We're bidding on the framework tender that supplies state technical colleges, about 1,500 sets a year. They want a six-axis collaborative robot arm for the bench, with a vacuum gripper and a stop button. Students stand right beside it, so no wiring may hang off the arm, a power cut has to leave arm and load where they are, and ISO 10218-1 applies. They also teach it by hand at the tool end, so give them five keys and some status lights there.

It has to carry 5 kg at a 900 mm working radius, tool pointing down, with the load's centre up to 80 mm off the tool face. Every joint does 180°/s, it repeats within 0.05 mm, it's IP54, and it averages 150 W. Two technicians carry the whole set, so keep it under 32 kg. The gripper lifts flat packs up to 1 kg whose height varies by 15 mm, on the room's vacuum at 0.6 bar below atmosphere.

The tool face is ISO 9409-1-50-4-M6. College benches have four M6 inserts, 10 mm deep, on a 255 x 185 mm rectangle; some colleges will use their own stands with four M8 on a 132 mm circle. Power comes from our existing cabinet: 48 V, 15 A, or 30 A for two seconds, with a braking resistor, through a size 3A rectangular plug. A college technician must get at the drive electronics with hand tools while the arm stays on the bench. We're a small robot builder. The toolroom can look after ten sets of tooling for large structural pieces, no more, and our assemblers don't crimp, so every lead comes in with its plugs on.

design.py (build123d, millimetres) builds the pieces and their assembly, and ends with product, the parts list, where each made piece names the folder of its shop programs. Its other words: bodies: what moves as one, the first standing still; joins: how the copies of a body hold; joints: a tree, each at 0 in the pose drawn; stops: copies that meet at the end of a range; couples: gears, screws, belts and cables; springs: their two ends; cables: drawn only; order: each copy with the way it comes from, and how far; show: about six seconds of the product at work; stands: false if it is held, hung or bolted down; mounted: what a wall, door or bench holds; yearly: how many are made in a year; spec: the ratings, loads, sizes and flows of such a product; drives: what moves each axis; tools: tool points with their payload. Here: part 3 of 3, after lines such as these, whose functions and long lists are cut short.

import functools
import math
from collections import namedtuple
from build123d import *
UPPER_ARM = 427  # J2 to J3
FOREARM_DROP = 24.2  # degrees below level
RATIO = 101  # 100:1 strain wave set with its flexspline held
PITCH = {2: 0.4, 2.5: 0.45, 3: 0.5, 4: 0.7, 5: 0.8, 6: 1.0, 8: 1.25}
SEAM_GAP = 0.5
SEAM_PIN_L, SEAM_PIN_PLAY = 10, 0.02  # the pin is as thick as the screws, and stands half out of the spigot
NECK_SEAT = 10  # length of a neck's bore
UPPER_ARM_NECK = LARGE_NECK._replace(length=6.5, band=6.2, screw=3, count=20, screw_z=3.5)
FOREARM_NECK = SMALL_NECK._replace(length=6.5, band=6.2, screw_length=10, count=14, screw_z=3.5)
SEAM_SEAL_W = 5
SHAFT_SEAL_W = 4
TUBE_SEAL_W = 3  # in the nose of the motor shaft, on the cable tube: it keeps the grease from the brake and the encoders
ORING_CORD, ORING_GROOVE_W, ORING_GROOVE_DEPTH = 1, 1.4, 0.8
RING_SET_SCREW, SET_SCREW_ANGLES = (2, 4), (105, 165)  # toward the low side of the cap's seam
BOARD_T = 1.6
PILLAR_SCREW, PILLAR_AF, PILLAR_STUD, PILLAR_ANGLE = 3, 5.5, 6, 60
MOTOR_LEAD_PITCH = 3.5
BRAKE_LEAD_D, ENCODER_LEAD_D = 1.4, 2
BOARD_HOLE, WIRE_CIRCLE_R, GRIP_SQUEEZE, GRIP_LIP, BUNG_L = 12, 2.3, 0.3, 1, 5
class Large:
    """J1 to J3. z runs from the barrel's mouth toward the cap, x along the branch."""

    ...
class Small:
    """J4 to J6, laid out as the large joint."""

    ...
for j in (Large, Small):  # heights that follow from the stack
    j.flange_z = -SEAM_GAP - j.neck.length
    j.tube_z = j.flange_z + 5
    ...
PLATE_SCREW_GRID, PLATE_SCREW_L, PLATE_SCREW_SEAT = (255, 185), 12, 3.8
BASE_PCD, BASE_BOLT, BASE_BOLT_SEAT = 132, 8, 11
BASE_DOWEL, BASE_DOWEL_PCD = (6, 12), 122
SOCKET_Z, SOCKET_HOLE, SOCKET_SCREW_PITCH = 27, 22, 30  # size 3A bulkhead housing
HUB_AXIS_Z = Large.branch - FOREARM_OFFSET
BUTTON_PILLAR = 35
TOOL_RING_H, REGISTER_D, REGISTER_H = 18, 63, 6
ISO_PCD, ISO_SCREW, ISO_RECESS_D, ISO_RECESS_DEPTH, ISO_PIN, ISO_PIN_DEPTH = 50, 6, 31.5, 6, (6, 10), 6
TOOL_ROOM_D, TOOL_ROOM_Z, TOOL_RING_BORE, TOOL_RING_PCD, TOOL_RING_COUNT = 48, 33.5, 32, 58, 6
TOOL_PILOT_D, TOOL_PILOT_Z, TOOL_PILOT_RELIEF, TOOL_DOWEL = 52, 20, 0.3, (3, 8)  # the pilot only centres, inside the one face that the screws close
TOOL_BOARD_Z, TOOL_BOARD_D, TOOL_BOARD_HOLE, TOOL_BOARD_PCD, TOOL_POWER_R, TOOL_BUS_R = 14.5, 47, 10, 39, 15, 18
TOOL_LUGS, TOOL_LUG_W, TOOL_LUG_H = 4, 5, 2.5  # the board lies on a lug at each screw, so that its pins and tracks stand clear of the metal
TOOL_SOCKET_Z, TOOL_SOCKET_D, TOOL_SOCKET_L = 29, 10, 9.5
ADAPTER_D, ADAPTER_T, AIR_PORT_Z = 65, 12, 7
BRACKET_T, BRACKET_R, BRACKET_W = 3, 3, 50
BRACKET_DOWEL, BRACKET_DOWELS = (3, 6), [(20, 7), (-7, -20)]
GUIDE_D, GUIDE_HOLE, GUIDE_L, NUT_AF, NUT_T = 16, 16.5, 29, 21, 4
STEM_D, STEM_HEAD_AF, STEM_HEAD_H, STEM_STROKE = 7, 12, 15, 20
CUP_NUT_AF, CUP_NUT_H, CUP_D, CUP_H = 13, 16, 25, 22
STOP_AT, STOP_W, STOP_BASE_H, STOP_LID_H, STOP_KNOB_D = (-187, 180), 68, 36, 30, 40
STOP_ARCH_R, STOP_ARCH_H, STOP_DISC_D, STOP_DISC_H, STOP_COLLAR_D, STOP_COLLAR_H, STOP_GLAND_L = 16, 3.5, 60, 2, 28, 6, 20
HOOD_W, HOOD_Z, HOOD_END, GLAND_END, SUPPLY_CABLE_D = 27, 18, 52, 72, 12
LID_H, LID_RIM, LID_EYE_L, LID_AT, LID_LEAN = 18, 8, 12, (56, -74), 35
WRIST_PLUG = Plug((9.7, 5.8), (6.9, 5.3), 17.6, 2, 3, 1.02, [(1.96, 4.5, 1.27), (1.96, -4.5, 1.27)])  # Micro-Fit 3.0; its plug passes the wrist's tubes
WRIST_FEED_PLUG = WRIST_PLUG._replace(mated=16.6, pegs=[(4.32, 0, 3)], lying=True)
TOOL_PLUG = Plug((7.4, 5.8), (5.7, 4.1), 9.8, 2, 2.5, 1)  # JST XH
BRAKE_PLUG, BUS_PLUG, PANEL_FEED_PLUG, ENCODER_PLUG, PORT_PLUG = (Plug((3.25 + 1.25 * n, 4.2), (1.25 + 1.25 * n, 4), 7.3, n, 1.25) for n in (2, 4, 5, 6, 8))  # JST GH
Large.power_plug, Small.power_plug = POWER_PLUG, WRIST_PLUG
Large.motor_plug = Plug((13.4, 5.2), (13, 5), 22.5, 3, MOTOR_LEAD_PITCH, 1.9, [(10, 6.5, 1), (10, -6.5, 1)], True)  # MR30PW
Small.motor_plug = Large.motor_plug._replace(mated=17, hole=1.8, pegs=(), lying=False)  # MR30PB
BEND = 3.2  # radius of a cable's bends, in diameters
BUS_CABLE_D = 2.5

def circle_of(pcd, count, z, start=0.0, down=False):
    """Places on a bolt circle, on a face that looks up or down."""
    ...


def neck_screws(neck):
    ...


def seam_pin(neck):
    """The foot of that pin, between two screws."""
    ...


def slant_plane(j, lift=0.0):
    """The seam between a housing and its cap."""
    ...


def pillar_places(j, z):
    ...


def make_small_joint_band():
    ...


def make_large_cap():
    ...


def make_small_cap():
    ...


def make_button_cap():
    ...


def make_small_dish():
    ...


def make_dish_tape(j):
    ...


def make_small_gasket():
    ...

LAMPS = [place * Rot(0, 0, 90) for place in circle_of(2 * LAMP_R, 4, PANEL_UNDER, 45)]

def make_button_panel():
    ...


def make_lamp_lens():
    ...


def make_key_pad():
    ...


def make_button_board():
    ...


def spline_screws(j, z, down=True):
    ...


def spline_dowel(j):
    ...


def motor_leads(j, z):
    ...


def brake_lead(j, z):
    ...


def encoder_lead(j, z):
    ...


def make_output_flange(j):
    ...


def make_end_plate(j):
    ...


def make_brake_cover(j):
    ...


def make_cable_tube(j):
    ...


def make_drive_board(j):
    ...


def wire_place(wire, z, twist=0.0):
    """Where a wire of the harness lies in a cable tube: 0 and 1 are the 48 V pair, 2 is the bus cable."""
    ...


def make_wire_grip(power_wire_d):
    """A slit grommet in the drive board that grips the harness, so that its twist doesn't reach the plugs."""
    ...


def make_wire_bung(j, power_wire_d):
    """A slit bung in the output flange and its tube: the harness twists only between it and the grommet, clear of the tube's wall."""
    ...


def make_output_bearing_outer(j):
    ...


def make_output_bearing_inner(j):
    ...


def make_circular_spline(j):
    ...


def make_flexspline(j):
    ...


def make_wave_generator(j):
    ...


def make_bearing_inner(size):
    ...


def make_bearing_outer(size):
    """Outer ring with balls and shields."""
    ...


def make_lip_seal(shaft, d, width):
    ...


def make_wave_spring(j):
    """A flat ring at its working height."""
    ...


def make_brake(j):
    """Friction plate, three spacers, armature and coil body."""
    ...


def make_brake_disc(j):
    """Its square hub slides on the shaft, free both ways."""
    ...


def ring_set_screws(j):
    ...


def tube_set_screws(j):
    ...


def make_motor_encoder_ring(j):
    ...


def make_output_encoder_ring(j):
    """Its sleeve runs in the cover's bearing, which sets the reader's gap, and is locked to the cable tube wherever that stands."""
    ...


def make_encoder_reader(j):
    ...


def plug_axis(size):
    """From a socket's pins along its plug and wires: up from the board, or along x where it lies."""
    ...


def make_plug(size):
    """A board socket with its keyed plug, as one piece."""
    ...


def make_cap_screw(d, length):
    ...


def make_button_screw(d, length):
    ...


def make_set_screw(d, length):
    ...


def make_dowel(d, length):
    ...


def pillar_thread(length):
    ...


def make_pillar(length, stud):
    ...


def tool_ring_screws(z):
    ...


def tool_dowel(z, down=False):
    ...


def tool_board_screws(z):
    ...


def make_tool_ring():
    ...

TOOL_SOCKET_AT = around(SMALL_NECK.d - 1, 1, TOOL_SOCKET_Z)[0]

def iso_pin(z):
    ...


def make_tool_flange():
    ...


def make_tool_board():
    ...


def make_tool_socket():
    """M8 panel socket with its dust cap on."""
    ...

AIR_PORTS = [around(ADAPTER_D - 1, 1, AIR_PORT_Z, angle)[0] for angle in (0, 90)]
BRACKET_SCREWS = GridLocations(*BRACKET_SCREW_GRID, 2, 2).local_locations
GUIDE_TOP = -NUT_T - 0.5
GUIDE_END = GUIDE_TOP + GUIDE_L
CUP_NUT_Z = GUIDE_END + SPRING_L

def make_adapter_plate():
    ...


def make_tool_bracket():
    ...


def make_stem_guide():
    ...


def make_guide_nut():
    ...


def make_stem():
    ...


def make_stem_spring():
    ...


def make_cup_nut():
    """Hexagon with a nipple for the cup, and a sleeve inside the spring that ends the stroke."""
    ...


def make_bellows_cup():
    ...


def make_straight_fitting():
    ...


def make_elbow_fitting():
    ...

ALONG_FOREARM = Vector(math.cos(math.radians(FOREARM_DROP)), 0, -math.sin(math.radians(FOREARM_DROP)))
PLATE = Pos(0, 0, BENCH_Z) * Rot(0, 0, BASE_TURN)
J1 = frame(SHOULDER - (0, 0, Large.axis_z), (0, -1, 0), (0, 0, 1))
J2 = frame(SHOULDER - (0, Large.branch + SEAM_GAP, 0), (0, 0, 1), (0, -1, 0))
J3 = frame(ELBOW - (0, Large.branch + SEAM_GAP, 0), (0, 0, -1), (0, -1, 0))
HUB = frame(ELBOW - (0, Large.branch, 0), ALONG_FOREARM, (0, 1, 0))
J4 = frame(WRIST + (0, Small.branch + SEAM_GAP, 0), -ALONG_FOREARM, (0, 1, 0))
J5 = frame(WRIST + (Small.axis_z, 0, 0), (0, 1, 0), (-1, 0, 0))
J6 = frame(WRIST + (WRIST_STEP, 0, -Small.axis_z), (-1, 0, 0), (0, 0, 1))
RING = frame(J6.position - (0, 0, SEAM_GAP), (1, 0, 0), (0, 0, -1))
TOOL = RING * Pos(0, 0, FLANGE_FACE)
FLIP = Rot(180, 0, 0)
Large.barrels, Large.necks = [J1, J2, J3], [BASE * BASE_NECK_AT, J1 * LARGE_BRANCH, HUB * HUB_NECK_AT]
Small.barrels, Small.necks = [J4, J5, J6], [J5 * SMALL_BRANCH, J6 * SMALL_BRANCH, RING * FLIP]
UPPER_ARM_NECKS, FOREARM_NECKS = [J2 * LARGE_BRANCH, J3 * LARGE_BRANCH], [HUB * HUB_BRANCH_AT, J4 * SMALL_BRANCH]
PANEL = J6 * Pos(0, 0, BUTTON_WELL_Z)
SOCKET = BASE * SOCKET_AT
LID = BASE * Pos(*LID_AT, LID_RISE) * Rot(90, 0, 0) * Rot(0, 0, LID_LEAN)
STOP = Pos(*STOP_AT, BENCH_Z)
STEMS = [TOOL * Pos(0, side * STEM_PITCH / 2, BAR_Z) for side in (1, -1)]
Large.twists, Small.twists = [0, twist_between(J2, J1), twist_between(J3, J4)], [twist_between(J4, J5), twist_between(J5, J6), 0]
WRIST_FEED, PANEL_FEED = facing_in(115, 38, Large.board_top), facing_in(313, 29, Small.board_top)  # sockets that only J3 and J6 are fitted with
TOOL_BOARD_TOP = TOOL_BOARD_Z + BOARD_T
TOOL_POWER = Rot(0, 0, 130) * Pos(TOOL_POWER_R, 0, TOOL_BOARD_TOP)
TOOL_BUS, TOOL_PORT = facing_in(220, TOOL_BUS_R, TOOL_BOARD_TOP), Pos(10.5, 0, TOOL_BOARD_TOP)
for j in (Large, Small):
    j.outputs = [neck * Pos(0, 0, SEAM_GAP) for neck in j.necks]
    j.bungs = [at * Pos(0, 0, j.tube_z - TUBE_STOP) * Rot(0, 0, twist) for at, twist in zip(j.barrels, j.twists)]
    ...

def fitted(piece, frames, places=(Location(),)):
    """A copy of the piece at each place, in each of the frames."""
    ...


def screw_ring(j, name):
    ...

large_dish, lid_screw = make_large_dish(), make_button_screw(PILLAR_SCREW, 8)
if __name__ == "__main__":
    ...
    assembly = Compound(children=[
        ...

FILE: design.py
        *fitted(make_bearing_outer(Small.rear_bearing), Small.barrels, [Pos(0, 0, Small.rear_z)]),  # Small rear bearing outer ring
        *fitted(make_bearing_inner(Small.rear_bearing), Small.barrels, [Pos(0, 0, Small.rear_z)]),  # Small rear bearing inner ring
        *fitted(make_wave_spring(Small), Small.barrels, [Pos(0, 0, Small.rear_z + Small.rear_bearing[2])]),  # Small wave washer
        *fitted(make_end_plate(Small), Small.barrels),  # Small end plate
        *fitted(make_brake(Small), Small.barrels),  # Small brake
        *fitted(make_brake_disc(Small), Small.barrels),  # Small brake disc
        *screw_ring(Small, "brake screw"),  # Small brake screw
        *fitted(make_motor_encoder_ring(Small), Small.barrels),  # Small motor encoder ring
        *fitted(make_set_screw(*RING_SET_SCREW), Small.barrels, ring_set_screws(Small)),  # Small ring set screw
        *fitted(make_cable_tube(Small), Small.outputs),  # Small cable tube
        *fitted(make_output_encoder_ring(Small), Small.barrels),  # Small output encoder ring
        *fitted(make_set_screw(*Small.tube_set_screw), Small.barrels, tube_set_screws(Small)),  # Small tube set screw
        *fitted(make_brake_cover(Small), Small.barrels),  # Small brake cover
        *fitted(make_bearing_outer(Small.tube_bearing), Small.barrels, [Pos(0, 0, Small.tube_bearing_z)]),  # Small tube bearing outer ring
        *fitted(make_bearing_inner(Small.tube_bearing), Small.outputs, [Pos(0, 0, Small.tube_bearing_z)]),  # Small tube bearing inner ring
        *fitted(make_encoder_reader(Small), Small.barrels),  # Small encoder reader
        *screw_ring(Small, "reader screw"),  # Small reader screw
        *screw_ring(Small, "cover screw"),  # Small cover screw
        *fitted(make_flexspline(Small), Small.barrels),  # Small flexspline
        *fitted(make_output_bearing_outer(Small), Small.barrels),  # Small output bearing outer ring
        *fitted(make_output_bearing_inner(Small), Small.outputs),  # Small output bearing inner ring
        *fitted(make_circular_spline(Small), Small.outputs),  # Small circular spline
        *fitted(make_wave_generator(Small), Small.barrels),  # Small wave generator
        *screw_ring(Small, "cam screw"),  # Small cam screw
        *screw_ring(Small, "holding screw"),  # Small holding screw
        *fitted(make_dowel(*Small.dowel), Small.barrels, circle_of(Small.reducer_pcd, 1, Small.seat_z - Small.dowel[1] / 2, 180 / Small.reducer_count)),  # Small barrel dowel
        *screw_ring(Small, "reducer screw"),  # Small reducer screw
        *fitted(make_lip_seal(Small.land_d, Small.seam_seal_d, SEAM_SEAL_W), Small.barrels, [Pos(0, 0, SEAM_GAP)]),  # Small seam seal
        *fitted(make_output_flange(Small), Small.outputs),  # Small output flange
        *fitted(make_dowel(*Small.dowel), Small.outputs, [spline_dowel(Small)[0] * Pos(0, 0, -Small.dowel[1] / 2)]),  # Small flange dowel
        *fitted(make_dowel(Small.neck.screw, SEAM_PIN_L), Small.necks, seam_pin(Small.neck)),  # Small seam pin
        *screw_ring(Small, "flange screw"),  # Small flange screw
        *screw_ring(Small, "neck screw"),  # Small neck screw
        *fitted(make_small_joint_band(), Small.necks),  # Small joint band
        *fitted(make_pillar(Small.low_pillar, PILLAR_STUD), Small.barrels, pillar_places(Small, Small.cover_top)),  # Small board pillar
        *fitted(make_drive_board(Small), Small.barrels, [Pos(0, 0, Small.board_z)]),  # Small drive board
        *fitted(make_plug(WRIST_PLUG), Small.barrels, Small.plugs["power plug"]),  # Small power plug
        *fitted(make_plug(BUS_PLUG), Small.barrels, Small.plugs["bus plug"]),  # Small bus plug
        *fitted(make_plug(Small.motor_plug), Small.barrels, Small.plugs["motor plug"]),  # Small motor plug
        *fitted(make_plug(BRAKE_PLUG), Small.barrels, Small.plugs["brake plug"]),  # Small brake plug
        *fitted(make_plug(ENCODER_PLUG), Small.barrels, Small.plugs["encoder plug"]),  # Small encoder plug
        *fitted(make_small_gasket(), Small.barrels, [slant_plane(Small).location]),  # Small gasket
        *fitted(make_wire_grip(Large.power_wire_d), [J1, J2], [Pos(0, 0, Large.board_z)]),  # Heavy wire grommet
        *fitted(make_wire_grip(Small.power_wire_d), [J3 * Pos(0, 0, Large.board_z), *(at * Pos(0, 0, Small.board_z) for at in Small.barrels)]),  # Light wire grommet
        *fitted(make_wire_bung(Large, Large.power_wire_d), Large.bungs[:2]),  # Heavy wire bung
        Large.bungs[2] * make_wire_bung(Large, Small.power_wire_d),  # Elbow wire bung-1
        *fitted(make_wire_bung(Small, Small.power_wire_d), Small.bungs),  # Light wire bung
        J3 * WRIST_FEED * make_plug(WRIST_FEED_PLUG),  # Wrist feed plug-1
        J6 * PANEL_FEED * make_plug(PANEL_FEED_PLUG),  # Panel feed plug-1
        *fitted(make_pillar(Large.high_pillar, PILLAR_STUD), Large.barrels, pillar_places(Large, Large.board_top)),  # Large cap pillar
        *fitted(make_large_cap(), Large.barrels),  # Large cap
        *fitted(lid_screw, Large.barrels, pillar_places(Large, Large.well_z)),  # Large cap screw
        *fitted(make_dish_tape(Large), Large.barrels, [Pos(0, 0, Large.well_z)]),  # Large dish tape
        *fitted(large_dish, Large.barrels, [Pos(0, 0, Large.well_z)]),  # Large dish
        *fitted(make_pillar(Small.high_pillar, PILLAR_STUD), [J4, J5], pillar_places(Small, Small.board_top)),  # Small cap pillar
        *fitted(make_small_cap(), [J4, J5]),  # Small cap
        *fitted(lid_screw, [J4, J5], pillar_places(Small, Small.well_z)),  # Small cap screw

        *fitted(make_dish_tape(Small), [J4 * Pos(0, 0, Small.well_z), J5 * Pos(0, 0, Small.well_z), PANEL]),  # Small dish tape
        *fitted(make_small_dish(), [J4, J5], [Pos(0, 0, Small.well_z)]),  # Small dish
        *fitted(make_pillar(BUTTON_PILLAR, PILLAR_STUD), [J6], pillar_places(Small, Small.board_top)),  # Button cap pillar
        J6 * make_button_cap(),  # Button cap-1
        PANEL * make_button_board(),  # Button board-1
        PANEL * FLIP * make_plug(BUS_PLUG),  # Button plug-1
        *fitted(lid_screw, [PANEL], pillar_places(Small, BOARD_T)),  # Button cap screw
        PANEL * make_button_panel(),  # Button panel-1
        *fitted(make_lamp_lens(), [PANEL], LAMPS),  # Lamp lens
        PANEL * make_key_pad(),  # Key pad-1
        RING * make_tool_ring(),  # Tool ring-1
        RING * Pos(0, 0, TOOL_BOARD_Z) * make_tool_board(),  # Tool board-1
        RING * TOOL_POWER * make_plug(TOOL_PLUG),  # Tool power plug-1
        RING * TOOL_BUS * make_plug(BUS_PLUG),  # Tool bus plug-1
        RING * TOOL_PORT * make_plug(PORT_PLUG),  # Tool port plug-1
        *fitted(make_cap_screw(2, 6), [RING], tool_board_screws(TOOL_BOARD_TOP)),  # Tool board screw
        RING * make_tool_flange(),  # Tool flange-1
        *fitted(make_dowel(*TOOL_DOWEL), [RING], tool_dowel(TOOL_RING_H - TOOL_DOWEL[1] / 2)),  # Tool flange dowel
        *fitted(make_cap_screw(3, 12), [RING], tool_ring_screws(NECK_SEAT + 3.2)),  # Tool ring screw
        RING * TOOL_SOCKET_AT * make_tool_socket(),  # Tool socket-1
        TOOL * make_adapter_plate(),  # Adapter plate-1
        *fitted(make_dowel(*ISO_PIN), [TOOL], iso_pin(-ISO_PIN_DEPTH)),  # Adapter dowel
        *fitted(make_cap_screw(ISO_SCREW, 12), [TOOL], circle_of(ISO_PCD, 4, ADAPTER_T - ISO_SCREW - 0.2, 45)),  # Adapter screw
        *fitted(make_straight_fitting(), STEMS, [Pos(0, 0, GUIDE_TOP - STEM_HEAD_H) * FLIP]),  # Stem fitting
        TOOL * AIR_PORTS[0] * make_straight_fitting(),  # Straight fitting-1
        TOOL * AIR_PORTS[1] * make_elbow_fitting(),  # Elbow fitting-1
        TOOL * make_tool_bracket(),  # Tool bracket-1
        *fitted(make_dowel(*BRACKET_DOWEL), [TOOL], [Pos(*at, ADAPTER_T - BRACKET_DOWEL[1] / 2) for at in BRACKET_DOWELS]),  # Bracket dowel
        *fitted(make_button_screw(4, 8), [TOOL * Pos(0, 0, ADAPTER_T + BRACKET_T)], BRACKET_SCREWS),  # Bracket screw
        *fitted(make_stem_guide(), STEMS),  # Stem guide
        *fitted(make_guide_nut(), STEMS, [Pos(0, 0, -NUT_T), Pos(0, 0, BRACKET_T)]),  # Guide nut
        *fitted(make_stem(), STEMS),  # Stem
        *fitted(make_stem_spring(), STEMS, [Pos(0, 0, GUIDE_END)]),  # Stem spring
        *fitted(make_cup_nut(), STEMS, [Pos(0, 0, CUP_NUT_Z)]),  # Cup nut
        *fitted(make_bellows_cup(), STEMS, [Pos(0, 0, CUP_NUT_Z + CUP_NUT_H)]),  # Bellows cup
    ])


# ---- The six joints: size, number within the size, housing, the piece with the neck, the links on both sides, range
Joint = namedtuple("Joint", "name size k housing necked barrel_link output_link range")
ELBOW_BEND = 90 + FOREARM_DROP
JOINTS = [
    Joint("J1", Large, 0, "Shoulder housing-1", "Base-1", "shoulder", "base", [-360, 360]),
    Joint("J2", Large, 1, "Upper arm barrel-1", "Shoulder housing-1", "upper arm", "shoulder", [-360, 360]),
    Joint("J3", Large, 2, "Upper arm barrel-2", "Elbow hub-1", "upper arm", "forearm", [round(ELBOW_BEND - 160, 1), ELBOW_BEND + 160]),
    Joint("J4", Small, 0, "Forearm barrel-1", "Wrist housing-1", "forearm", "wrist", [-360, 360]),
    Joint("J5", Small, 1, "Wrist housing-1", "Wrist housing-2", "wrist", "hand", [-360, 360]),
    Joint("J6", Small, 2, "Wrist housing-2", "Tool ring-1", "hand", "flange", [-360, 360]),
]
LINKS = ["base", "shoulder", "upper arm", "forearm", "wrist", "hand", "flange"]
WITH_BARREL = [
    "motor housing", "O-ring", "shaft seal", "front bearing outer ring", "stator", "winding", "rear bearing outer ring", "wave washer",
    "end plate", "brake", "brake screw", "brake cover", "tube bearing outer ring", "encoder reader", "reader screw", "cover screw",
    "flexspline", "output bearing outer ring", "holding screw", "barrel dowel", "reducer screw", "seam seal", "board pillar", "drive board", "gasket",
]
WITH_MOTOR = [
    "motor shaft", "tube seal", "rotor", "front bearing inner ring", "rear bearing inner ring", "brake disc", "motor encoder ring", "ring set screw",
    "wave generator", "cam screw",
]
WITH_OUTPUT = [
    "output flange", "circular spline", "output bearing inner ring", "cable tube", "output encoder ring", "tube bearing inner ring",
    "tube set screw", "flange dowel", "seam pin", "flange screw", "neck screw", "joint band",
]
UNDER_CAP = ["cap pillar", "cap", "cap screw", "dish tape", "dish"]
GROMMETS = dict(zip((joint.name for joint in JOINTS), ["Heavy wire grommet-1", "Heavy wire grommet-2", *(f"Light wire grommet-{n}" for n in range(1, 5))]))
BUNGS = dict(zip(GROMMETS, ["Heavy wire bung-1", "Heavy wire bung-2", "Elbow wire bung-1", *(f"Light wire bung-{n}" for n in range(1, 4))]))
FEED_PLUGS = {"J3": ["Wrist feed plug-1"], "J6": ["Panel feed plug-1"]}


def numbered(piece, count, batch=0):
    return [f"{piece}-{batch * count + n + 1}" for n in range(count)]


def of(joint, *parts):
    """The copies of these parts that belong to one joint."""
    j = joint.size
    counts = {"board pillar": 3, "cap pillar": 3, "cap screw": 3, "ring set screw": 2, "tube set screw": 2}
    counts |= {n: len(s.places) for n, s in j.screws.items()} | {n: len(p) for n, p in j.plugs.items()}
    return [copy for part in parts for copy in numbered(f"{j.name} {part}", counts.get(part, 1), joint.k)]


def board_plugs(joint):
    return of(joint, *joint.size.plugs) + FEED_PLUGS.get(joint.name, [])


def heat_pads(joint):
    return numbered("Thermal pad", 1, joint.k) if joint.size.heat_land else []


def spot(at, x=0.0, y=0.0, z=0.0):
    return (at * Pos(x, y, z)).position


def way(at, x=0, y=0, z=1):
    return spot(at, x, y, z) - at.position


def listed(vector):
    return [round(v, 5) for v in vector]


# ---- Pieces
WHITE, CHARCOAL, SILVER = "#eceef0 paint", "#2f383e plastic", "anodised aluminium"
CASTING, BAR = "aluminium A356", "aluminium 6061-T6"


def made(material, finish, *names):
    return {name: {"folder": name.lower().replace(" ", "_"), "material": material, "finish": finish} for name in names}


def bought(name, material, finish, grams, *threads):
    return {"bought": name, "material": material, "finish": finish, "grams": grams} | ({"threads": list(threads)} if threads else {})


def thread(male, d, z0, z1, at=Location(), pitch=None):
    return {"male": male, "d": d, "pitch": pitch or PITCH[d], "from": listed(spot(at, z=z0)), "to": listed(spot(at, z=z1))}


def bought_pillar(length):
    ends = thread(True, PILLAR_SCREW, 0, -PILLAR_STUD), thread(False, PILLAR_SCREW, length, length - pillar_thread(length))
    return bought(f"threaded spacer M3x{length}, 5.5 across flats, male-female", "steel", "zinc steel", round(0.19 * length, 1), *ends)


Large.reducer = "strain wave reducer, high-torque hat type size 25 with crossed roller bearing, 100 to 1, 87 N m"
Small.reducer = "strain wave reducer, high-torque hat type size 14 with crossed roller bearing, 100 to 1, 10 N m"
Large.motor = "frameless torque motor 85 x 23, bore 51, 2.4 N m rated, 7 N m peak, wound for 3300 rpm at 48 V"
Small.motor = "frameless torque motor 50 x 14, bore 26, 0.42 N m rated, 1.3 N m peak, 3800 rpm at 48 V"
Large.brake = f"slim spring-applied brake 2.2 N m, 24 V 10 W, square hub {Large.shaft_square}"  # 222 N m at the joint; a stop puts 190 through the gear
Small.brake = f"slim spring-applied brake 0.4 N m, 24 V 5 W, square hub {Small.shaft_square}"


def joint_pieces(j):
    grams = lambda large, small: large if j is Large else small
    encoder = f"dual absolute magnetic encoder, rings {j.motor_ring_d} and {j.output_ring_d} with reader, 20 bit"
    tapped = [thread(False, j.reducer_screw, j.spline_back, j.brim_z - 0.8, at) for at in spline_screws(j, 0, down=False)]
    ring_threads = [thread(False, RING_SET_SCREW[0], (j.motor_ring_d - j.ring_seat_d) / 2 - RING_SET_SCREW[1], -RING_SET_SCREW[1], at) for at in ring_set_screws(j)]
    sleeve_threads = [thread(False, j.tube_set_screw[0], 0, -j.tube_set_screw[1], at) for at in tube_set_screws(j)]
    parts = {
        "flexspline": bought(j.reducer, "alloy steel", "bright steel", grams(145, 58)),
        "circular spline": bought(j.reducer, "alloy steel", "grey steel", grams(245, 55)),
        "wave generator": bought(j.reducer, "alloy steel", "bright steel", grams(150, 35)),
        "output bearing outer ring": bought(j.reducer, "bearing steel", "blackened steel", grams(380, 145)),
        "output bearing inner ring": bought(j.reducer, "bearing steel", "bright steel", grams(310, 60), *tapped),
        "stator": bought(j.motor, "laminated silicon steel", "steel", grams(291, 69)),
        "winding": bought(j.motor, "copper, potted", "copper", grams(170, 43)),
        "rotor": bought(j.motor, "steel ring with neodymium magnets", "nickel", grams(191, 49)),
        "brake": bought(j.brake, "steel", "zinc steel", grams(290, 62)),
        "brake disc": bought(j.brake, "steel with friction lining", "blackened steel", grams(45, 12)),
        "motor encoder ring": bought(encoder, "stainless steel with magnet track", "blackened steel", grams(58, 27), *ring_threads),
        "output encoder ring": bought(encoder, "stainless steel with magnet track", "blackened steel", grams(42, 20), *sleeve_threads),
        "encoder reader": bought(encoder, "FR4", "green plastic", grams(7, 3)),
        "O-ring": {"bought": f"ORING {j.brim_bore - 2 * ORING_CORD}x{ORING_CORD}", "material": "rubber NBR"},
        "shaft seal": bought(f"shaft seal {j.shaft_nose_d} x {j.shaft_seal_d} x {SHAFT_SEAL_W}", "rubber NBR", "black rubber", grams(4, 1.5)),
        "tube seal": bought(f"shaft seal {j.tube_d} x {j.tube_seal_d} x {TUBE_SEAL_W}", "rubber NBR", "black rubber", grams(1.3, 0.6)),
        "seam seal": bought(f"shaft seal {j.land_d} x {j.seam_seal_d} x {SEAM_SEAL_W}", "rubber NBR", "black rubber", grams(12, 8)),
        "wave washer": bought(f"wave spring washer for a {j.rear_bearing[1]} bearing, free height 2", "spring steel", "blackened steel", grams(0.8, 0.4)),
        "barrel dowel": {"bought": "ISO2338 {}x{}".format(*j.dowel)},
        "flange dowel": {"bought": "ISO2338 {}x{}".format(*j.dowel)},
        "seam pin": {"bought": f"ISO2338 {j.neck.screw}x{SEAM_PIN_L}"},
        "ring set screw": {"bought": "ISO4026 M{}x{}".format(*RING_SET_SCREW)},
        "tube set screw": {"bought": "ISO4026 M{}x{}".format(*j.tube_set_screw)},
        "board pillar": bought_pillar(j.low_pillar),
        "cap pillar": bought_pillar(j.high_pillar),
        "power plug": bought("XT30PW right-angle board socket with keyed plug, 2 poles, 15 A, 30 A peak", "PA6", "yellow plastic", 3) if j is Large else wrist_pair("upright"),
        "motor plug": bought(f"{'MR30PW right-angle' if j.motor_plug.lying else 'MR30PB upright'} board socket with keyed plug, 3 poles, 15 A, 30 A peak", "PA6", "yellow plastic", 3),
        "bus plug": signal_pair(4),
        "brake plug": signal_pair(2),
        "encoder plug": signal_pair(6),
    }
    for place, (d, outer, width) in (("front", j.front_bearing), ("rear", j.rear_bearing), ("tube", j.tube_bearing)):
        number, mass = BEARINGS[d, outer]
        for ring, share in (("outer", 0.7), ("inner", 0.3)):
            name = f"deep groove ball bearing {number} ZZ, {d} x {outer} x {width}"
            parts[f"{place} bearing {ring} ring"] = bought(name, "bearing steel", "bright steel", round(share * mass, 1))
    parts |= {name: {"bought": f"ISO4762 M{screws.d}x{screws.length}"} for name, screws in j.screws.items()}
    sized = lambda *names: [f"{j.name} {name}" for name in names]
    return (
        dict(zip(sized(*parts), parts.values()))
        | made(BAR, SILVER, *sized("output flange", "motor housing", "end plate", "brake cover"))
        | made("alloy steel 42CrMo4", "blackened steel", *sized("motor shaft"))
        | made("stainless steel 304", "stainless steel", *sized("cable tube"))
        | made("FR4", "green plastic", *sized("drive board"))
        | made("ABS", CHARCOAL, *sized("cap", "dish"))
        | made("foam", "black rubber", *sized("gasket", "dish tape"))
        | made("silicone", "#e6e9ec plastic", *sized("joint band"))
    )


def wrist_pair(stance):
    return bought(f"Micro-Fit 3.0 {stance} board socket with latching plug, 2 poles, 8.5 A", "LCP", "black plastic", 2)


def signal_pair(pins):
    return bought(f"JST GH board socket with latching plug, {pins} poles, 1 A", "PBT", "white plastic", 0.6)


BEARINGS = {(35, 47): (6807, 29), (25, 37): (6805, 22), (25, 32): (6705, 7), (17, 26): (6803, 8), (17, 23): (6703, 4)}  # number, grams
CONNECTOR = "bulkhead socket size 3A with locking clip and gasket, 12 poles of 10 A and earth"
CABLE_PLUG = "cable plug size 3A with M20 gland, 12 poles of 10 A and earth"
STOP_STATION = "emergency stop station, 2 NC contacts"
PLUNGER = "vacuum level compensator M16x1, stroke 20"
LID_SCREW = {"bought": f"ISO7380 M{PILLAR_SCREW}x8"}
pieces = {
    **made(CASTING, "#1d2023 paint", "Base"),
    **made(CASTING, WHITE, "Shoulder housing", "Upper arm barrel", "Upper arm", "Elbow hub", "Forearm", "Forearm barrel", "Wrist housing"),
    **made(BAR, SILVER, "Table plate", "Tool ring", "Tool flange", "Adapter plate"),
    **made("silicone", "#e6e9ec plastic", "Upper arm band", "Forearm band"),
    **made("ABS", CHARCOAL, "Button cap", "Button panel"),
    **made("PC", "clear", "Lamp lens"),
    **made("TPE", "black rubber", "Key pad"),
    **made("silicone", "black rubber", "Heavy wire grommet", "Light wire grommet", "Heavy wire bung", "Elbow wire bung", "Light wire bung"),
    **made("silicone", "#8fa6b8 plastic", "Thermal pad"),
    **made("FR4", "green plastic", "Button board", "Tool board"),
    **made("structural steel S355", "nickel", "Tool bracket"),
    **made("stainless steel 304", "stainless steel", "Stem spring"),
    **joint_pieces(Large),
    **joint_pieces(Small),
    "Hub cover": {"folder": "large_dish", "material": "ABS", "finish": "#eceef0 plastic"},
    "Hub tape": {"folder": "large_dish_tape", "material": "foam", "finish": "black rubber"},
    "Table screw": {"bought": f"ISO4762 M6x{PLATE_SCREW_L}", "finish": "stainless steel"},
    "Base dowel": {"bought": "ISO2338 {}x{}".format(*BASE_DOWEL)},
    "Base bolt": {"bought": f"ISO4762 M{BASE_BOLT}x20", "finish": "stainless steel"},
    "Base socket": bought(CONNECTOR, "zinc", "grey paint", 35),
    "Socket lever": bought(CONNECTOR, "steel", "zinc steel", 8),
    "Plug hood": bought(CABLE_PLUG, "zinc", "grey paint", 50),
    "Plug gland": bought(CABLE_PLUG, "brass", "nickel", 25),
    "Socket lid": bought("protective lid size 3A on a cord", "zinc", "grey paint", 22),
    "Stop box": bought(STOP_STATION, "PC", "#3a4046 plastic", 90),
    "Stop box lid": bought(STOP_STATION, "PC", "#f0b000 plastic", 45),
    "Stop collar": bought(STOP_STATION, "zinc", "nickel", 20),
    "Stop button": bought(STOP_STATION, "PA6", "#e0303a plastic", 15),
    "Upper arm pin": {"bought": f"ISO2338 {UPPER_ARM_NECK.screw}x{SEAM_PIN_L}"},
    "Forearm pin": {"bought": f"ISO2338 {FOREARM_NECK.screw}x{SEAM_PIN_L}"},
    "Upper arm screw": {"bought": f"ISO4762 M{UPPER_ARM_NECK.screw}x{UPPER_ARM_NECK.screw_length}"},
    "Forearm screw": {"bought": f"ISO4762 M{FOREARM_NECK.screw}x{FOREARM_NECK.screw_length}"},
    **dict.fromkeys(["Socket screw", "Large cap screw", "Small cap screw", "Button cap screw"], LID_SCREW),
    "Button cap pillar": bought_pillar(BUTTON_PILLAR),
    "Button plug": signal_pair(4),
    "Panel feed plug": signal_pair(5),
    "Wrist feed plug": wrist_pair("right-angle"),
    "Tool power plug": bought("JST XH board socket with keyed plug, 2 poles, 3 A", "PA6", "white plastic", 0.7),
    "Tool bus plug": signal_pair(4),
    "Tool port plug": signal_pair(8),
    "Tool board screw": {"bought": "ISO4762 M2x6"},
    "Tool ring screw": {"bought": "ISO4762 M3x12"},
    "Tool socket": bought("panel socket M8x1, 8 poles, IP67, with dust cap", "brass", "nickel", 6, thread(True, 8, 0, -7, pitch=1)),
    "Tool flange dowel": {"bought": "ISO2338 {}x{}".format(*TOOL_DOWEL)},
    "Bracket dowel": {"bought": "ISO2338 {}x{}".format(*BRACKET_DOWEL)},
    "Adapter dowel": {"bought": "ISO2338 {}x{}".format(*ISO_PIN)},
    "Adapter screw": {"bought": f"ISO4762 M{ISO_SCREW}x12"},
    "Stem fitting": bought("push-in fitting M5, 4 mm hose, metal", "brass", "nickel", 4, thread(True, 5, 0, -4)),
    "Straight fitting": bought("push-in fitting M5, 4 mm hose", "PBT and brass", "black plastic", 3, thread(True, 5, 0, -4)),
    "Elbow fitting": bought("push-in swivel elbow M5, 4 mm hose", "PBT and brass", "black plastic", 5, thread(True, 5, 0, -4)),
    "Bracket screw": {"bought": "ISO7380 M4x8", "finish": "stainless steel"},
    "Stem guide": bought(PLUNGER, "brass", "brass", 38, thread(True, GUIDE_D, GUIDE_TOP, GUIDE_END, pitch=1)),
    "Stem": bought(PLUNGER, "steel", "nickel", 30, thread(True, 6, CUP_NUT_Z, CUP_NUT_Z + 8), thread(False, 5, GUIDE_TOP - STEM_HEAD_H, GUIDE_TOP - STEM_HEAD_H + 6)),
    "Guide nut": bought("panel nut M16x1", "brass", "nickel", 6, thread(False, GUIDE_D, 0, NUT_T, pitch=1)),
    "Cup nut": bought("suction cup nipple, M6 female", "aluminium", "aluminium", 6, thread(False, 6, 0, 10)),
    "Bellows cup": bought("bellows suction cup 25, 1.5 folds", "rubber NBR", "black rubber", 3),
}

# ---- Bodies, joints, drives and joins
bodies = {link: [] for link in LINKS}
bodies["base"] += ["Table plate-1", "Base-1"]
bodies["upper arm"] += ["Upper arm-1", *numbered("Upper arm screw", 2 * UPPER_ARM_NECK.count), *numbered("Upper arm band", 2)]
bodies["forearm"] += ["Elbow hub-1", "Hub tape-1", "Hub cover-1", "Forearm-1", *numbered("Forearm screw", 2 * FOREARM_NECK.count), *numbered("Forearm band", 2)]
bodies["upper arm"] += numbered("Upper arm pin", 2)
bodies["forearm"] += numbered("Forearm pin", 2)
bodies["hand"] += ["Button cap-1", "Button board-1", "Button plug-1", "Small dish tape-3", "Button panel-1", "Key pad-1"]
bodies["hand"] += [*numbered("Button cap pillar", 3), *numbered("Button cap screw", 3), *numbered("Lamp lens", 4)]
TOOL_PLUGS = ["Tool power plug-1", "Tool bus plug-1", "Tool port plug-1"]
bodies["flange"] += ["Tool ring-1", "Tool board-1", *TOOL_PLUGS, "Tool flange-1", "Tool socket-1", *numbered("Tool board screw", TOOL_LUGS), *numbered("Tool ring screw", TOOL_RING_COUNT)]
bodies["flange"] += ["Adapter plate-1", "Adapter dowel-1", "Straight fitting-1", "Elbow fitting-1", "Tool bracket-1", *numbered("Adapter screw", 4)]
bodies["flange"] += ["Tool flange dowel-1", *numbered("Bracket dowel", 2), *numbered("Bracket screw", 4), *numbered("Stem guide", 2), *numbered("Guide nut", 4), *numbered("Stem spring", 2)]
joints, couples, drives, stops, springs = [], [], [], [], []
joins = [[tape, piece, "glue"] for tape, pair in (("Hub tape-1", ("Hub cover-1", "Elbow hub-1")), ("Small dish tape-3", ("Button panel-1", "Button cap-1"))) for piece in pair]
joins += [[piece, "Button panel-1", "glue"] for piece in ("Key pad-1", *numbered("Lamp lens", 4))]  # the bond also seals their openings
ARM_BANDS = zip([*numbered("Upper arm band", 2), *numbered("Forearm band", 2)], ["Upper arm barrel-1", "Upper arm barrel-2", "Elbow hub-1", "Forearm barrel-1"])
joins += [[*pair, "press"] for pair in (*ARM_BANDS, *((*of(joint, "joint band"), joint.necked) for joint in JOINTS))]  # each band grips by its stretch
# Dowels (m6 in H7, captive at both ends) and lip seals are driven in, and drawn at their nominal size
joins += [["Adapter dowel-1", "Tool flange-1", "press"], *([dowel, "Table plate-1", "press"] for dowel in numbered("Base dowel", 2))]
joins += [["Tool flange dowel-1", "Tool ring-1", "press"], *([dowel, "Adapter plate-1", "press"] for dowel in numbered("Bracket dowel", 2))]
joins += [[pin, f"{arm}-1", "press"] for arm in ("Upper arm", "Forearm") for pin in numbered(f"{arm} pin", 2)]
# Of each socket with its plug, only the socket is soldered and the plug pulls out
joins += [[plug, "Tool board-1", "solder"] for plug in TOOL_PLUGS] + [["Button plug-1", "Button board-1", "solder"]]
joins += [["Plug hood-1", "Socket lever-1", "clamp"]]
joins += [[f"Bellows cup-{n}", f"Cup nut-{n}", "snap"] for n in (1, 2)]
JOINT_JOINS = [
    ("stator", "motor housing", "glue"), ("rotor", "motor shaft", "glue"), ("tube seal", "motor shaft", "press"), ("cable tube", "output flange", "glue"),
    ("shaft seal", "motor housing", "press"), ("front bearing outer ring", "motor housing", "glue"), ("front bearing inner ring", "motor shaft", "press"),
    ("rear bearing inner ring", "motor shaft", "press"), ("tube bearing inner ring", "output encoder ring", "press"),
    ("flange dowel", "output flange", "press"), ("seam pin", "output flange", "press"),
]
for joint in JOINTS:
    j, motor = joint.size, f"{joint.name} motor"
    line = {"type": "hinge", "at": listed(j.barrels[joint.k].position), "axis": listed(way(j.barrels[joint.k]))}
    inner, outer = sorted((joint.barrel_link, joint.output_link), key=LINKS.index)
    bodies[joint.barrel_link] += [joint.housing, GROMMETS[joint.name], *of(joint, *WITH_BARREL), *board_plugs(joint), *heat_pads(joint)]
    bodies[joint.output_link] += [*of(joint, *WITH_OUTPUT), BUNGS[joint.name]]
    bodies[motor] = of(joint, *WITH_MOTOR)
    joints += [{"name": joint.name, "on": inner, "moves": outer, "range": joint.range, **line}, {"name": motor, "on": joint.barrel_link, "moves": motor, **line}]
    ratio = RATIO if outer == joint.output_link else -RATIO
    couples.append({"follows": motor, "drive": joint.name, "ratio": ratio, "between": of(joint, "wave generator", "circular spline" if ratio > 0 else "flexspline"), "unit": True})
    drives.append({"joint": joint.name, "by": of(joint, "stator", "rotor"), "rated": j.rated, "peak": j.peak, "speed": 180, "brake": True})
    joins += [[*of(joint, a, b), how] for a, b, how in JOINT_JOINS]
    joins += [[copy, joint.housing, "press"] for copy in of(joint, "seam seal", "barrel dowel")]
    joins += [[*of(joint, "gasket"), joint.housing, "glue"], [GROMMETS[joint.name], *of(joint, "drive board"), "press"]]
    joins += [[plug, *of(joint, "drive board"), "solder"] for plug in board_plugs(joint)]
    joins += [[BUNGS[joint.name], *of(joint, "cable tube"), "press"], *([pad, *of(joint, "brake cover"), "glue"] for pad in heat_pads(joint))]
for joint in JOINTS[:-1]:
    bodies[joint.barrel_link] += of(joint, *UNDER_CAP)
    joins += [[*of(joint, "dish tape", part), "glue"] for part in ("cap", "dish")]
for n, stem in enumerate(STEMS, 1):
    name = f"stem {n}"
    bodies[name] = [f"Stem-{n}", f"Stem fitting-{n}", f"Cup nut-{n}", f"Bellows cup-{n}"]
    joints.append({"name": name, "type": "slide", "on": "flange", "moves": name, "at": listed(stem.position), "axis": listed(-way(stem)), "range": [0, STEM_STROKE]})
    stops += [{"joint": name, "at": at, "between": [f"{piece}-{n}", f"Stem guide-{n}"]} for at, piece in ((0, "Stem"), (STEM_STROKE, "Cup nut"))]
    springs.append({"copy": f"Stem spring-{n}", "from": ["flange", listed(spot(stem, z=GUIDE_END))], "to": [name, listed(spot(stem, z=CUP_NUT_Z))]})
bodies["lid"] = ["Socket lid-1"]  # it dangles on its cord
joints.append({"name": "lid", "type": "hinge", "on": "base", "moves": "lid", "at": listed(spot(LID, z=LID_H)), "axis": listed(way(LID)), "slack": True})


# ---- Order of assembly
# Cap screws inside the arm are class 12.9. In the castings M3 takes 1.3 N m (2.4 kN) and M4 3.5 N m (4.8 kN). The reducer screws engage
#   over three diameters, where those threads strip at 5.6 and 10.7 kN; in the arm tubes M3 strips at 3.7.
# Every thread gets medium threadlocker, which also seals it (a dry patch where the head bears on plastic).
# A stator is bonded in with its leads toward the end plate's slot. The reducer is screwed down crosswise while its motor turns slowly.
# The base's foot, the faces of the reducers and the shoulders of the seams get flange sealant.
# Each section of the harness is a finished lead. Before a seam is closed, at the middle of the joint's range, its plugs go up the cable tube
#   one by one and the bung follows; the last section is plugged to the tool board before the tool flange goes on. The tool flange comes in
#   from the maker of the port's lead, with the tool socket screwed in and the plug on. The steps leave the leads out
def put(copies, direction=None, travel=60):
    return {"put": copies} | ({"from": listed(direction), "travel": travel} if direction is not None else {})


def group(name, steps, direction, travel=160):
    return [{"group": name, "steps": steps}, put([f"@{name}"], direction, travel)]


def close_neck(neck, at, screws):
    return [put([screw], way(at * seat), 20) for screw, seat in zip(screws, neck_screws(neck))]


def joint_steps(joint):
    """The module is built and run on the bench, goes into its barrel from the mouth, and gets its board from the rear."""
    j = joint.size
    rear = way(j.barrels[joint.k])
    first = lambda part: put(of(joint, part))
    behind = lambda *parts: put(of(joint, *parts), rear, 130)
    ahead = lambda *parts: put(of(joint, *parts), -rear, 130)
    rings = lambda place: (f"{place} bearing outer ring", f"{place} bearing inner ring")
    sideways = lambda part, seats: [put([screw], way(j.barrels[joint.k] * seat), 15) for screw, seat in zip(of(joint, part), seats)]
    module = [
        first("motor housing"), ahead("O-ring"), behind("shaft seal"), behind("stator", "winding"),
        *group(f"{joint.name} shaft", [first("motor shaft"), ahead("tube seal"), ahead(*rings("front")), behind("rotor"), behind(*rings("rear"))], rear),
        behind("wave washer"), behind("end plate"), behind("brake", "brake disc"), behind("brake screw"),
        behind("motor encoder ring"), *sideways("ring set screw", ring_set_screws(j)),
        *group(f"{joint.name} cover", [first("brake cover"), ahead(*rings("tube")), ahead("encoder reader"), ahead("reader screw"), ahead("output encoder ring")], rear),
        behind("cover screw"), ahead("flexspline", *rings("output"), "circular spline", "wave generator"), ahead("cam screw"), ahead("holding screw"),
    ]
    flange = [first("output flange"), behind("cable tube"), behind("flange dowel"), put(of(joint, "seam pin"), way(j.necks[joint.k], 1, 0, 0), 20)]
    return [
        put([joint.housing]), ahead("barrel dowel"), *group(f"{joint.name} module", module, -rear), ahead("reducer screw"), ahead("seam seal"),
        *group(f"{joint.name} flange", flange, -rear), ahead("flange screw"), *sideways("tube set screw", tube_set_screws(j)),
        behind("board pillar"), *(put([pad], rear) for pad in heat_pads(joint)),
        *group(f"{joint.name} board", [first("drive board"), put(board_plugs(joint), rear)], rear), put([BUNGS[joint.name]], -rear), put([GROMMETS[joint.name]], rear),
        put(numbered("Button cap pillar", 3), rear) if joint is JOINTS[-1] else behind("cap pillar"),
    ]


def seam_steps(joint):
    neck = joint.size.necks[joint.k]
    return [*close_neck(joint.size.neck, neck, of(joint, "neck screw")), stretch(of(joint, "joint band"))]


def stretch(bands):
    """A band is a closed ring, stretched over the link and let go in its groove; "opened" stands for that."""
    return {"put": bands, "in_place": "opened"}


def pinned_tube(name, frames, direction):
    return group(f"{name} tube", [put([f"{name}-1"]), put(numbered(f"{name} pin", 2), way(frames[0], 1, 0, 0), 20)], direction, 60)


def arm_seam_steps(name, neck, frames, end):
    return [*close_neck(neck, frames[end], numbered(f"{name} screw", neck.count, end)), stretch([f"{name} band-{end + 1}"])]


def stem_steps(n):
    plunger = [put([f"Stem guide-{n}", f"Stem-{n}"]), put([f"Guide nut-{2 * n - 1}"], UP), put([f"Stem fitting-{n}"], UP)]
    return [*group(f"plunger {n}", plunger, UP), *(put([copy], DOWN, 100) for copy in (f"Guide nut-{2 * n}", f"Stem spring-{n}", f"Cup nut-{n}", f"Bellows cup-{n}"))]


UP, DOWN = Vector(0, 0, 1), Vector(0, 0, -1)
order = [
    put(["Table plate-1"]), put(numbered("Table screw", 4), UP), put(numbered("Base dowel", 2), UP), put(["Base-1"], UP), put(numbered("Base bolt", 4), UP, 100),
    put(["Base socket-1", "Socket lever-1"], way(SOCKET)), put(numbered("Socket screw", 2), way(SOCKET), 100),
    *group("J1", joint_steps(JOINTS[0]), way(J1)), *seam_steps(JOINTS[0]),
    *group("J2", joint_steps(JOINTS[1]), way(J2)), *seam_steps(JOINTS[1]),
    *pinned_tube("Upper arm", UPPER_ARM_NECKS, UP), *arm_seam_steps("Upper arm", UPPER_ARM_NECK, UPPER_ARM_NECKS, 0),
    *group("J3", joint_steps(JOINTS[2]), UP), *arm_seam_steps("Upper arm", UPPER_ARM_NECK, UPPER_ARM_NECKS, 1),
    *group("forearm", [
        put(["Elbow hub-1"]), *pinned_tube("Forearm", FOREARM_NECKS, ALONG_FOREARM), *arm_seam_steps("Forearm", FOREARM_NECK, FOREARM_NECKS, 0),
    ], way(HUB)), *seam_steps(JOINTS[2]),
    *group("J4", joint_steps(JOINTS[3]), ALONG_FOREARM), *arm_seam_steps("Forearm", FOREARM_NECK, FOREARM_NECKS, 1),
    *group("J5", joint_steps(JOINTS[4]), -way(J4)), *seam_steps(JOINTS[3]),
    *group("J6", joint_steps(JOINTS[5]), -way(J5)), *seam_steps(JOINTS[4]),
    *group("tool end", [
        put(["Tool ring-1"]), put(["Tool flange dowel-1"], DOWN),
        *group("tool board", [put(["Tool board-1"]), put(TOOL_PLUGS, DOWN)], DOWN), put(numbered("Tool board screw", TOOL_LUGS), DOWN),
        *group("tool flange", [put(["Tool flange-1"]), put(["Tool socket-1"], way(RING * TOOL_SOCKET_AT)), put(["Adapter dowel-1"], DOWN)], DOWN),
        put(numbered("Tool ring screw", TOOL_RING_COUNT), UP),
    ], DOWN), *seam_steps(JOINTS[5]),
    *(put(of(joint, part), way(joint.size.barrels[joint.k]), 80) for joint in JOINTS[:-1] for part in ("gasket", "cap", "cap screw", "dish tape", "dish")),
    put(["Hub tape-1"], way(HUB)), put(["Hub cover-1"], way(HUB)), put(of(JOINTS[5], "gasket"), UP, 80), put(["Button cap-1"], UP, 80),
    *group("button board", [put(["Button board-1"]), put(["Button plug-1"], DOWN)], UP), put(numbered("Button cap screw", 3), UP), put(["Small dish tape-3"], UP),
    *group("button panel", [put(["Button panel-1"]), put(numbered("Lamp lens", 4), DOWN), put(["Key pad-1"], DOWN)], UP),
    *group("adapter", [
        put(["Adapter plate-1"]), put(numbered("Bracket dowel", 2), DOWN),
        put(["Straight fitting-1"], way(TOOL * AIR_PORTS[0])), put(["Elbow fitting-1"], way(TOOL * AIR_PORTS[1])),
    ], DOWN), put(numbered("Adapter screw", 4), DOWN),
    *group("suction tool", [put(["Tool bracket-1"]), *stem_steps(1), *stem_steps(2)], DOWN), put(numbered("Bracket screw", 4), DOWN, 20),
    put(["Plug hood-1", "Plug gland-1"], way(SOCKET)), put(["Socket lid-1"], way(SOCKET)), put(["Stop box-1", "Stop box lid-1", "Stop collar-1", "Stop button-1"], UP),
]


# ---- Harness. Wires 0 and 1 are the 48 V pair, wire 2 is the bus cable; a way is a list of (link, corner)
def cable(d, colour, corners):
    """A cable along the corners, each rounded to a little over three diameters."""
    (link, start), (last_link, end) = corners[0], corners[-1]
    through = [[link, listed(start), listed((corners[1][1] - start).normalized())]]
    for (_, before), (link, corner), (_, after) in zip(corners, corners[1:], corners[2:]):
        come, go = (corner - before).normalized(), (after - corner).normalized()
        half = math.radians(come.get_angle(go)) / 2
        reach = BEND * d * math.tan(half)
        bend = [(corner - come * reach, come), (corner + go * reach, go)] if reach > 0.5 else [(corner, (come + go).normalized())]
        if come.get_angle(go) > 110:  # a loop gets a point at its crown
            bend.insert(1, (corner + (go - come).normalized() * BEND * d * (1 / math.cos(half) - 1), (come + go).normalized()))
        through += [[link, listed(point), listed(heading)] for point, heading in bend]
    return {"d": d, "finish": f"{colour} plastic", "through": through + [[last_link, listed(end), listed((end - corners[-2][1]).normalized())]]}


def in_tube(joint, wire, z, twist=0.0):
    return spot(joint.size.barrels[joint.k] * wire_place(wire, z, twist))


def out_of_plug(at, plug, size, y, d, goal, climb=0):
    """A wire leaves its plug along the plug's axis and runs to above the goal; from a lying plug it may climb so many degrees, to loop over."""
    mouth, r = plug * plug_axis(size) * Pos(0, y, size.mated), BEND * d + 0.05
    knee = spot(mouth, z=r * math.tan(math.radians(climb) / 2) if size.lying else r)
    above = Vector(goal.position.X, goal.position.Y, knee.Z)
    above += (0, 0, (above - knee).length * math.tan(math.radians(climb)) * size.lying)
    return [spot(at, *corner) for corner in (mouth.position, *[knee] * bool(climb or not size.lying), above)]


def off_board(at, power, size, wire_d, bus, wire, goal, climb=0):
    if wire == 2:
        return out_of_plug(at, bus, BUS_PLUG, 0, BUS_CABLE_D, goal)
    return out_of_plug(at, power, size, (0.5 - wire) * size.pitch, wire_d, goal, climb)


def down_tube(joint, wire):
    """From a joint's board through its cable tube. The wires lie 3 mm slack there, and a full turn takes up 1."""
    j, twist = joint.size, joint.size.twists[joint.k]
    power = (WRIST_FEED, WRIST_FEED_PLUG, Small.power_wire_d) if joint.name == "J3" else (j.plugs["power plug"][0], j.power_plug, j.power_wire_d)
    upper = off_board(j.barrels[joint.k], *power, j.plugs["bus plug"][0], wire, wire_place(wire, 0), climb=50)
    upper += [in_tube(joint, wire, j.ceiling), in_tube(joint, wire, j.axis_z, twist / 2)]
    return on(joint.barrel_link, *upper) + on(joint.output_link, in_tube(joint, wire, j.tube_z + BUNG_L, twist))


def out_of_branch(joint, wire, meets=None):
    """From a joint's board down beside the motor, and round into the branch, fanned out about the point that it meets."""
    j = joint.size
    at, lane = j.barrels[joint.k], j.lane * (1 - wire)
    upper = off_board(at, j.plugs["power plug"][1], j.power_plug, j.power_wire_d, j.plugs["bus plug"][1], wire, Pos(j.drop_x - 1.5, lane))
    aim = (at.inverse() * Pos(meets)).position if meets is not None else Vector(0, lane, j.axis_z)
    return on(joint.barrel_link, *upper, spot(at, j.drop_x, 1.6 * aim.Y, aim.Z))


def across_seam(joint, neighbour, wire):
    tube = down_tube(joint, wire)
    return tube + out_of_branch(neighbour, wire, tube[-1][1])[::-1]

def harness(wire):
    """The seven sections from the base socket to the tool board, each with the size of its wires."""
    j1, j2, j3, j4, j5, j6 = JOINTS
    pin = spot(SOCKET, 5 * (1 - wire), -4 * (wire == 1))
    mid_arm = spot(J2, UPPER_ARM / 2, 0, Large.axis_z + 8 * (1 - wire))
    in_hub = in_tube(j3, wire, -SEAM_GAP - HUB_AXIS_Z + 3 * (wire - 1), Large.twists[2])
    tool_end = off_board(RING, TOOL_POWER, TOOL_PLUG, Small.power_wire_d, TOOL_BUS, wire, RING.inverse() * J6 * wire_place(wire, 0))
    return [
        (Large, down_tube(j1, wire) + [("base", in_tube(j1, wire, pin.Z - J1.position.Z)), ("base", pin)]),
        (Large, across_seam(j2, j1, wire)),
        (Large, out_of_branch(j2, wire) + on("upper arm", mid_arm) + out_of_branch(j3, wire)[::-1]),
        (Small, down_tube(j3, wire) + [("forearm", in_hub)] + out_of_branch(j4, wire, in_hub)[::-1]),
        (Small, across_seam(j4, j5, wire)),
        (Small, across_seam(j5, j6, wire)),
        (Small, down_tube(j6, wire) + on("flange", *tool_end[::-1])),
    ]


def joint_leads(joint):
    """Motor, brake and encoder leads rise in the cover's slots and through the board, and bend over into their plugs."""
    j = joint.size
    at = j.barrels[joint.k]
    leads = [(j.motor_lead_d, colour, start, "motor plug", j.motor_plug, k * MOTOR_LEAD_PITCH)
             for k, colour, start in zip((-1, 0, 1), ("yellow", "blue", "brown"), motor_leads(j, j.stack_z + j.stack + j.overhang))]
    leads += [(BRAKE_LEAD_D, "orange", brake_lead(j, j.brake_back), "brake plug", BRAKE_PLUG, 0)]
    leads += [(ENCODER_LEAD_D, "grey", encoder_lead(j, j.ceiling), "encoder plug", ENCODER_PLUG, 0)]
    for d, colour, start, name, size, y in leads:
        plug, rise, lean = j.plugs[name][0], start, []
        if size.lying:  # the lead leans outward, to turn in at the plug's mouth
            rise = plug * Pos(size.mated + BEND * d + 0.1, y)
            lean = [spot(at * rise, z=j.ceiling - j.board_top), spot(at * start, z=j.cover_seat - start.position.Z)]
        yield cable(d, colour, on(joint.barrel_link, *out_of_plug(at, plug, size, y, d, rise), *lean, spot(at * start)))


def on(link, *corners):
    return [(link, Vector(corner)) for corner in corners]


# Red is plus: pin 2 of the XT30 and Micro-Fit plugs, which lies on opposite sides in the two, and pin 1 of the tool board's JST XH
Large.wire_colours, Small.wire_colours = ("red", "black", "green"), ("black", "red", "green")
cables = [cable(BUS_CABLE_D if wire == 2 else j.power_wire_d, j.wire_colours[wire], corners) for wire in range(3) for j, corners in harness(wire)]
cables += [lead for joint in JOINTS for lead in joint_leads(joint)]
PANEL_LEAD_D, PORT_LEAD_D = 2, 1.4
# Each of the two lies in a service loop, so that it can be plugged while the button board or the tool flange is held off
PANEL_LOOP, PANEL_LOOP_Z = [(9, -5), (-8, -30), (-28, -15), (0, 0)], 121  # above the bus cables
PORT_LOOP = [(3, -22), (17, -16), (17, 0)]
PANEL_WAY = [spot(J6 * PANEL_FEED, z=z) for z in (PANEL_FEED_PLUG.mated, PANEL_LOOP_Z - Small.board_top)] + [spot(J6, *corner, PANEL_LOOP_Z) for corner in PANEL_LOOP]
PORT_WAY = [spot(RING * TOOL_PORT, z=z) for z in (PORT_PLUG.mated, TOOL_SOCKET_Z - TOOL_BOARD_TOP)] + [spot(RING, *corner, TOOL_SOCKET_Z) for corner in PORT_LOOP]
SUPPLY_WAY, STOP_WAY = [(-128, -205, 32), (-172, -240, 6), (-190, -290, 6)], [(-192, 60, 3.5), (-172, -110, 3.5), (-205, -285, 3.5)]  # over the bench, to the cabinet
STOP_GLAND = STOP * Pos(0, -STOP_W / 2 - STOP_GLAND_L, STOP_BASE_H / 2)
cables += [
    cable(PANEL_LEAD_D, "grey", on("hand", *PANEL_WAY, spot(PANEL, z=-BUS_PLUG.mated))),
    cable(PORT_LEAD_D, "grey", on("flange", *PORT_WAY, spot(RING * TOOL_SOCKET_AT, z=-7))),
    cable(SUPPLY_CABLE_D, "black", on("base", spot(SOCKET, z=GLAND_END), spot(SOCKET, 0, -4, GLAND_END + 55), *(spot(PLATE, *corner) for corner in SUPPLY_WAY))),
    cable(7, "black", on("base", spot(STOP_GLAND), spot(STOP_GLAND, 0, -30), *(spot(PLATE, *corner) for corner in STOP_WAY))),
    cable(1.2, "grey", on("base", spot(SOCKET, 3.5, SOCKET_SCREW_PITCH / 2, 3.7), spot(SOCKET, 24, SOCKET_SCREW_PITCH / 2, 14), spot(LID, 0, LID_EYE_L + 8, LID_H + 0.8)) + on("lid", spot(LID, 0, LID_EYE_L, LID_H + 0.8))),
]

product = {
    "name": "Six-axis collaborative robot arm, 5 kg, with a twin suction tool",
    "yearly": 1500,
    "pieces": pieces,
    "bodies": bodies,
    "joins": joins,
    "joints": joints,  # within these ranges the controller keeps the links off each other and off the bench
    "stops": stops,
    "couples": couples,
    "springs": springs,
    # Stretched out level with the full payload, J2 holds 120 N m: over its rated torque, under its lasting load of 140 and the drive's lasting 132. J4 keeps to its
    #   lasting 14 with the centre of 5 kg up to 100 mm off the flange. The next sizes of reducer, 142 and 80 across, don't fit the barrels.
    "drives": drives,
    "tools": [{"on": "Tool flange-1", "at": listed(TOOL.position), "payload_kg": 5}],
    # 48 V, 15 A, and 30 A for 2 s (all six joints at rated torque and full speed take 28; the controller holds them to 30, and after 2 s to 15): from the cabinet, which has the mains, a slow 15 A fuse
    #   and the braking resistor, over three pins a pole of the base socket, then from board to board on the red and black pair, 2.5 mm2 and XT30
    #   up to J3. All wires that twist are fine-stranded, in FEP.
    # Braking: the cabinet's chopper, on the arm's side of fuse and contactors, switches the 1.5 ohm resistor on at 54 V and off at 52 V. Each drive
    #   reads its own bus, cuts its braking current back from 60 V, and at 63 V turns its bridge off and closes its brake. Each drive board has a
    #   58 V surge diode that clamps at 94 V, and every semiconductor and capacitor that it guards is a 100 V part.
    # 48 V for the wrist, 4 A at rated torque and full speed, and held to 8 A by the controller: through an 8 A fuse on J3's board, 0.75 mm2 and
    #   Micro-Fit. The tool board has a 1 A fuse of its own; its pair is 0.33 mm2, the most that JST XH contacts crimp.
    # Earth: from the socket's earth pin through its metal housing and two screws into the base.
    # 12 V, 0.3 A: made on each drive board, for its gate driver and its 5 V converter.
    # 5 V, 0.5 A and 3.3 V, 0.15 A: made on each drive board, for its processor, transceiver and encoder.
    # 24 V, 1 A, limited by its converter: made on the tool board, for the M8 socket with its two inputs, two outputs and RS485 (grey lead).
    # Bus (green cable): the CAN pair and two stop lines. It has no ground core, so no motor current can return through it.
    # Each motor: six MOSFETs on its joint's board, three leads, MR30 plug. In a phase, J1 to J3 take 14.5 A lasting and 21 A peak (1.5 mm2),
    #   J4 to J6 2.1 A and 6 A (0.5 mm2).
    # Each brake (24 V to lift, 0.42 A at most, then pulsed down to a quarter of its power): three MOSFETs in series on that board, one for the
    #   processor and one for each stop line; orange lead of two cores.
    # Each encoder: SPI, grey lead. Board and controller both store the joint's turn, which its brake keeps without power, and compare it at start.
    # Keys and lamps: the button board, on 5 V and CAN from a socket of J6's board (grey lead).
    # Stop button: two NC contacts on its own cable to the cabinet's safety relay. That gives the drives 0.4 s to slow down, then opens the
    #   contactors and both stop lines (48 V from ahead of the contactors, 5 mA). Either line closes every brake, and the second also turns
    #   off every gate driver, without a processor and whatever the motors feed back.
    "cables": cables,
    "order": order,
    "show": [
        {"move": {"J2": -14, "J3": -6, "J4": -20}, "seconds": 1},
        {"move": {"stem 1": 12, "stem 2": 12}, "seconds": 0.3},
        {"move": {"J2": 12, "J3": 25, "J4": 37, "stem 1": 0, "stem 2": 0}, "seconds": 1},
        {"move": {"J1": -80, "J5": 70, "J6": 180}, "seconds": 1.3},
        {"move": {"J2": -32, "J3": 24, "J4": -8, "J5": 0, "J6": 360}, "seconds": 1.3},
        {"move": {"J1": 0, "J2": 0, "J3": 0, "J4": 0, "J6": 0}, "seconds": 2},
    ],
    "spec": {
        "grams": 27400,  # 25 kg of arm, with 2.4 kg of plate, tool and stop button
        "volts": 48,
        "watts": 150,
        "ip": 54,
        "mates": [["Tool flange-1", f"PCD {ISO_PCD}"], ["Base-1", f"PCD {BASE_PCD}"]],
        "flows": [  # from each cup to the fitting that takes the cell's vacuum hose
            {"of": "air", "bar": -0.6, "in": listed(spot(stem, z=CUP_NUT_Z + CUP_NUT_H + 4)), "out": listed(spot(stem, z=GUIDE_TOP - STEM_HEAD_H - 10)), "bore": 2.5}
            for stem in STEMS
        ],
    },
    "stands": False,
    "mounted": ["Table plate-1", *numbered("Table screw", 4), "Stop box-1"],  # the stop box is screwed to the bench from inside; its screws are left out
}
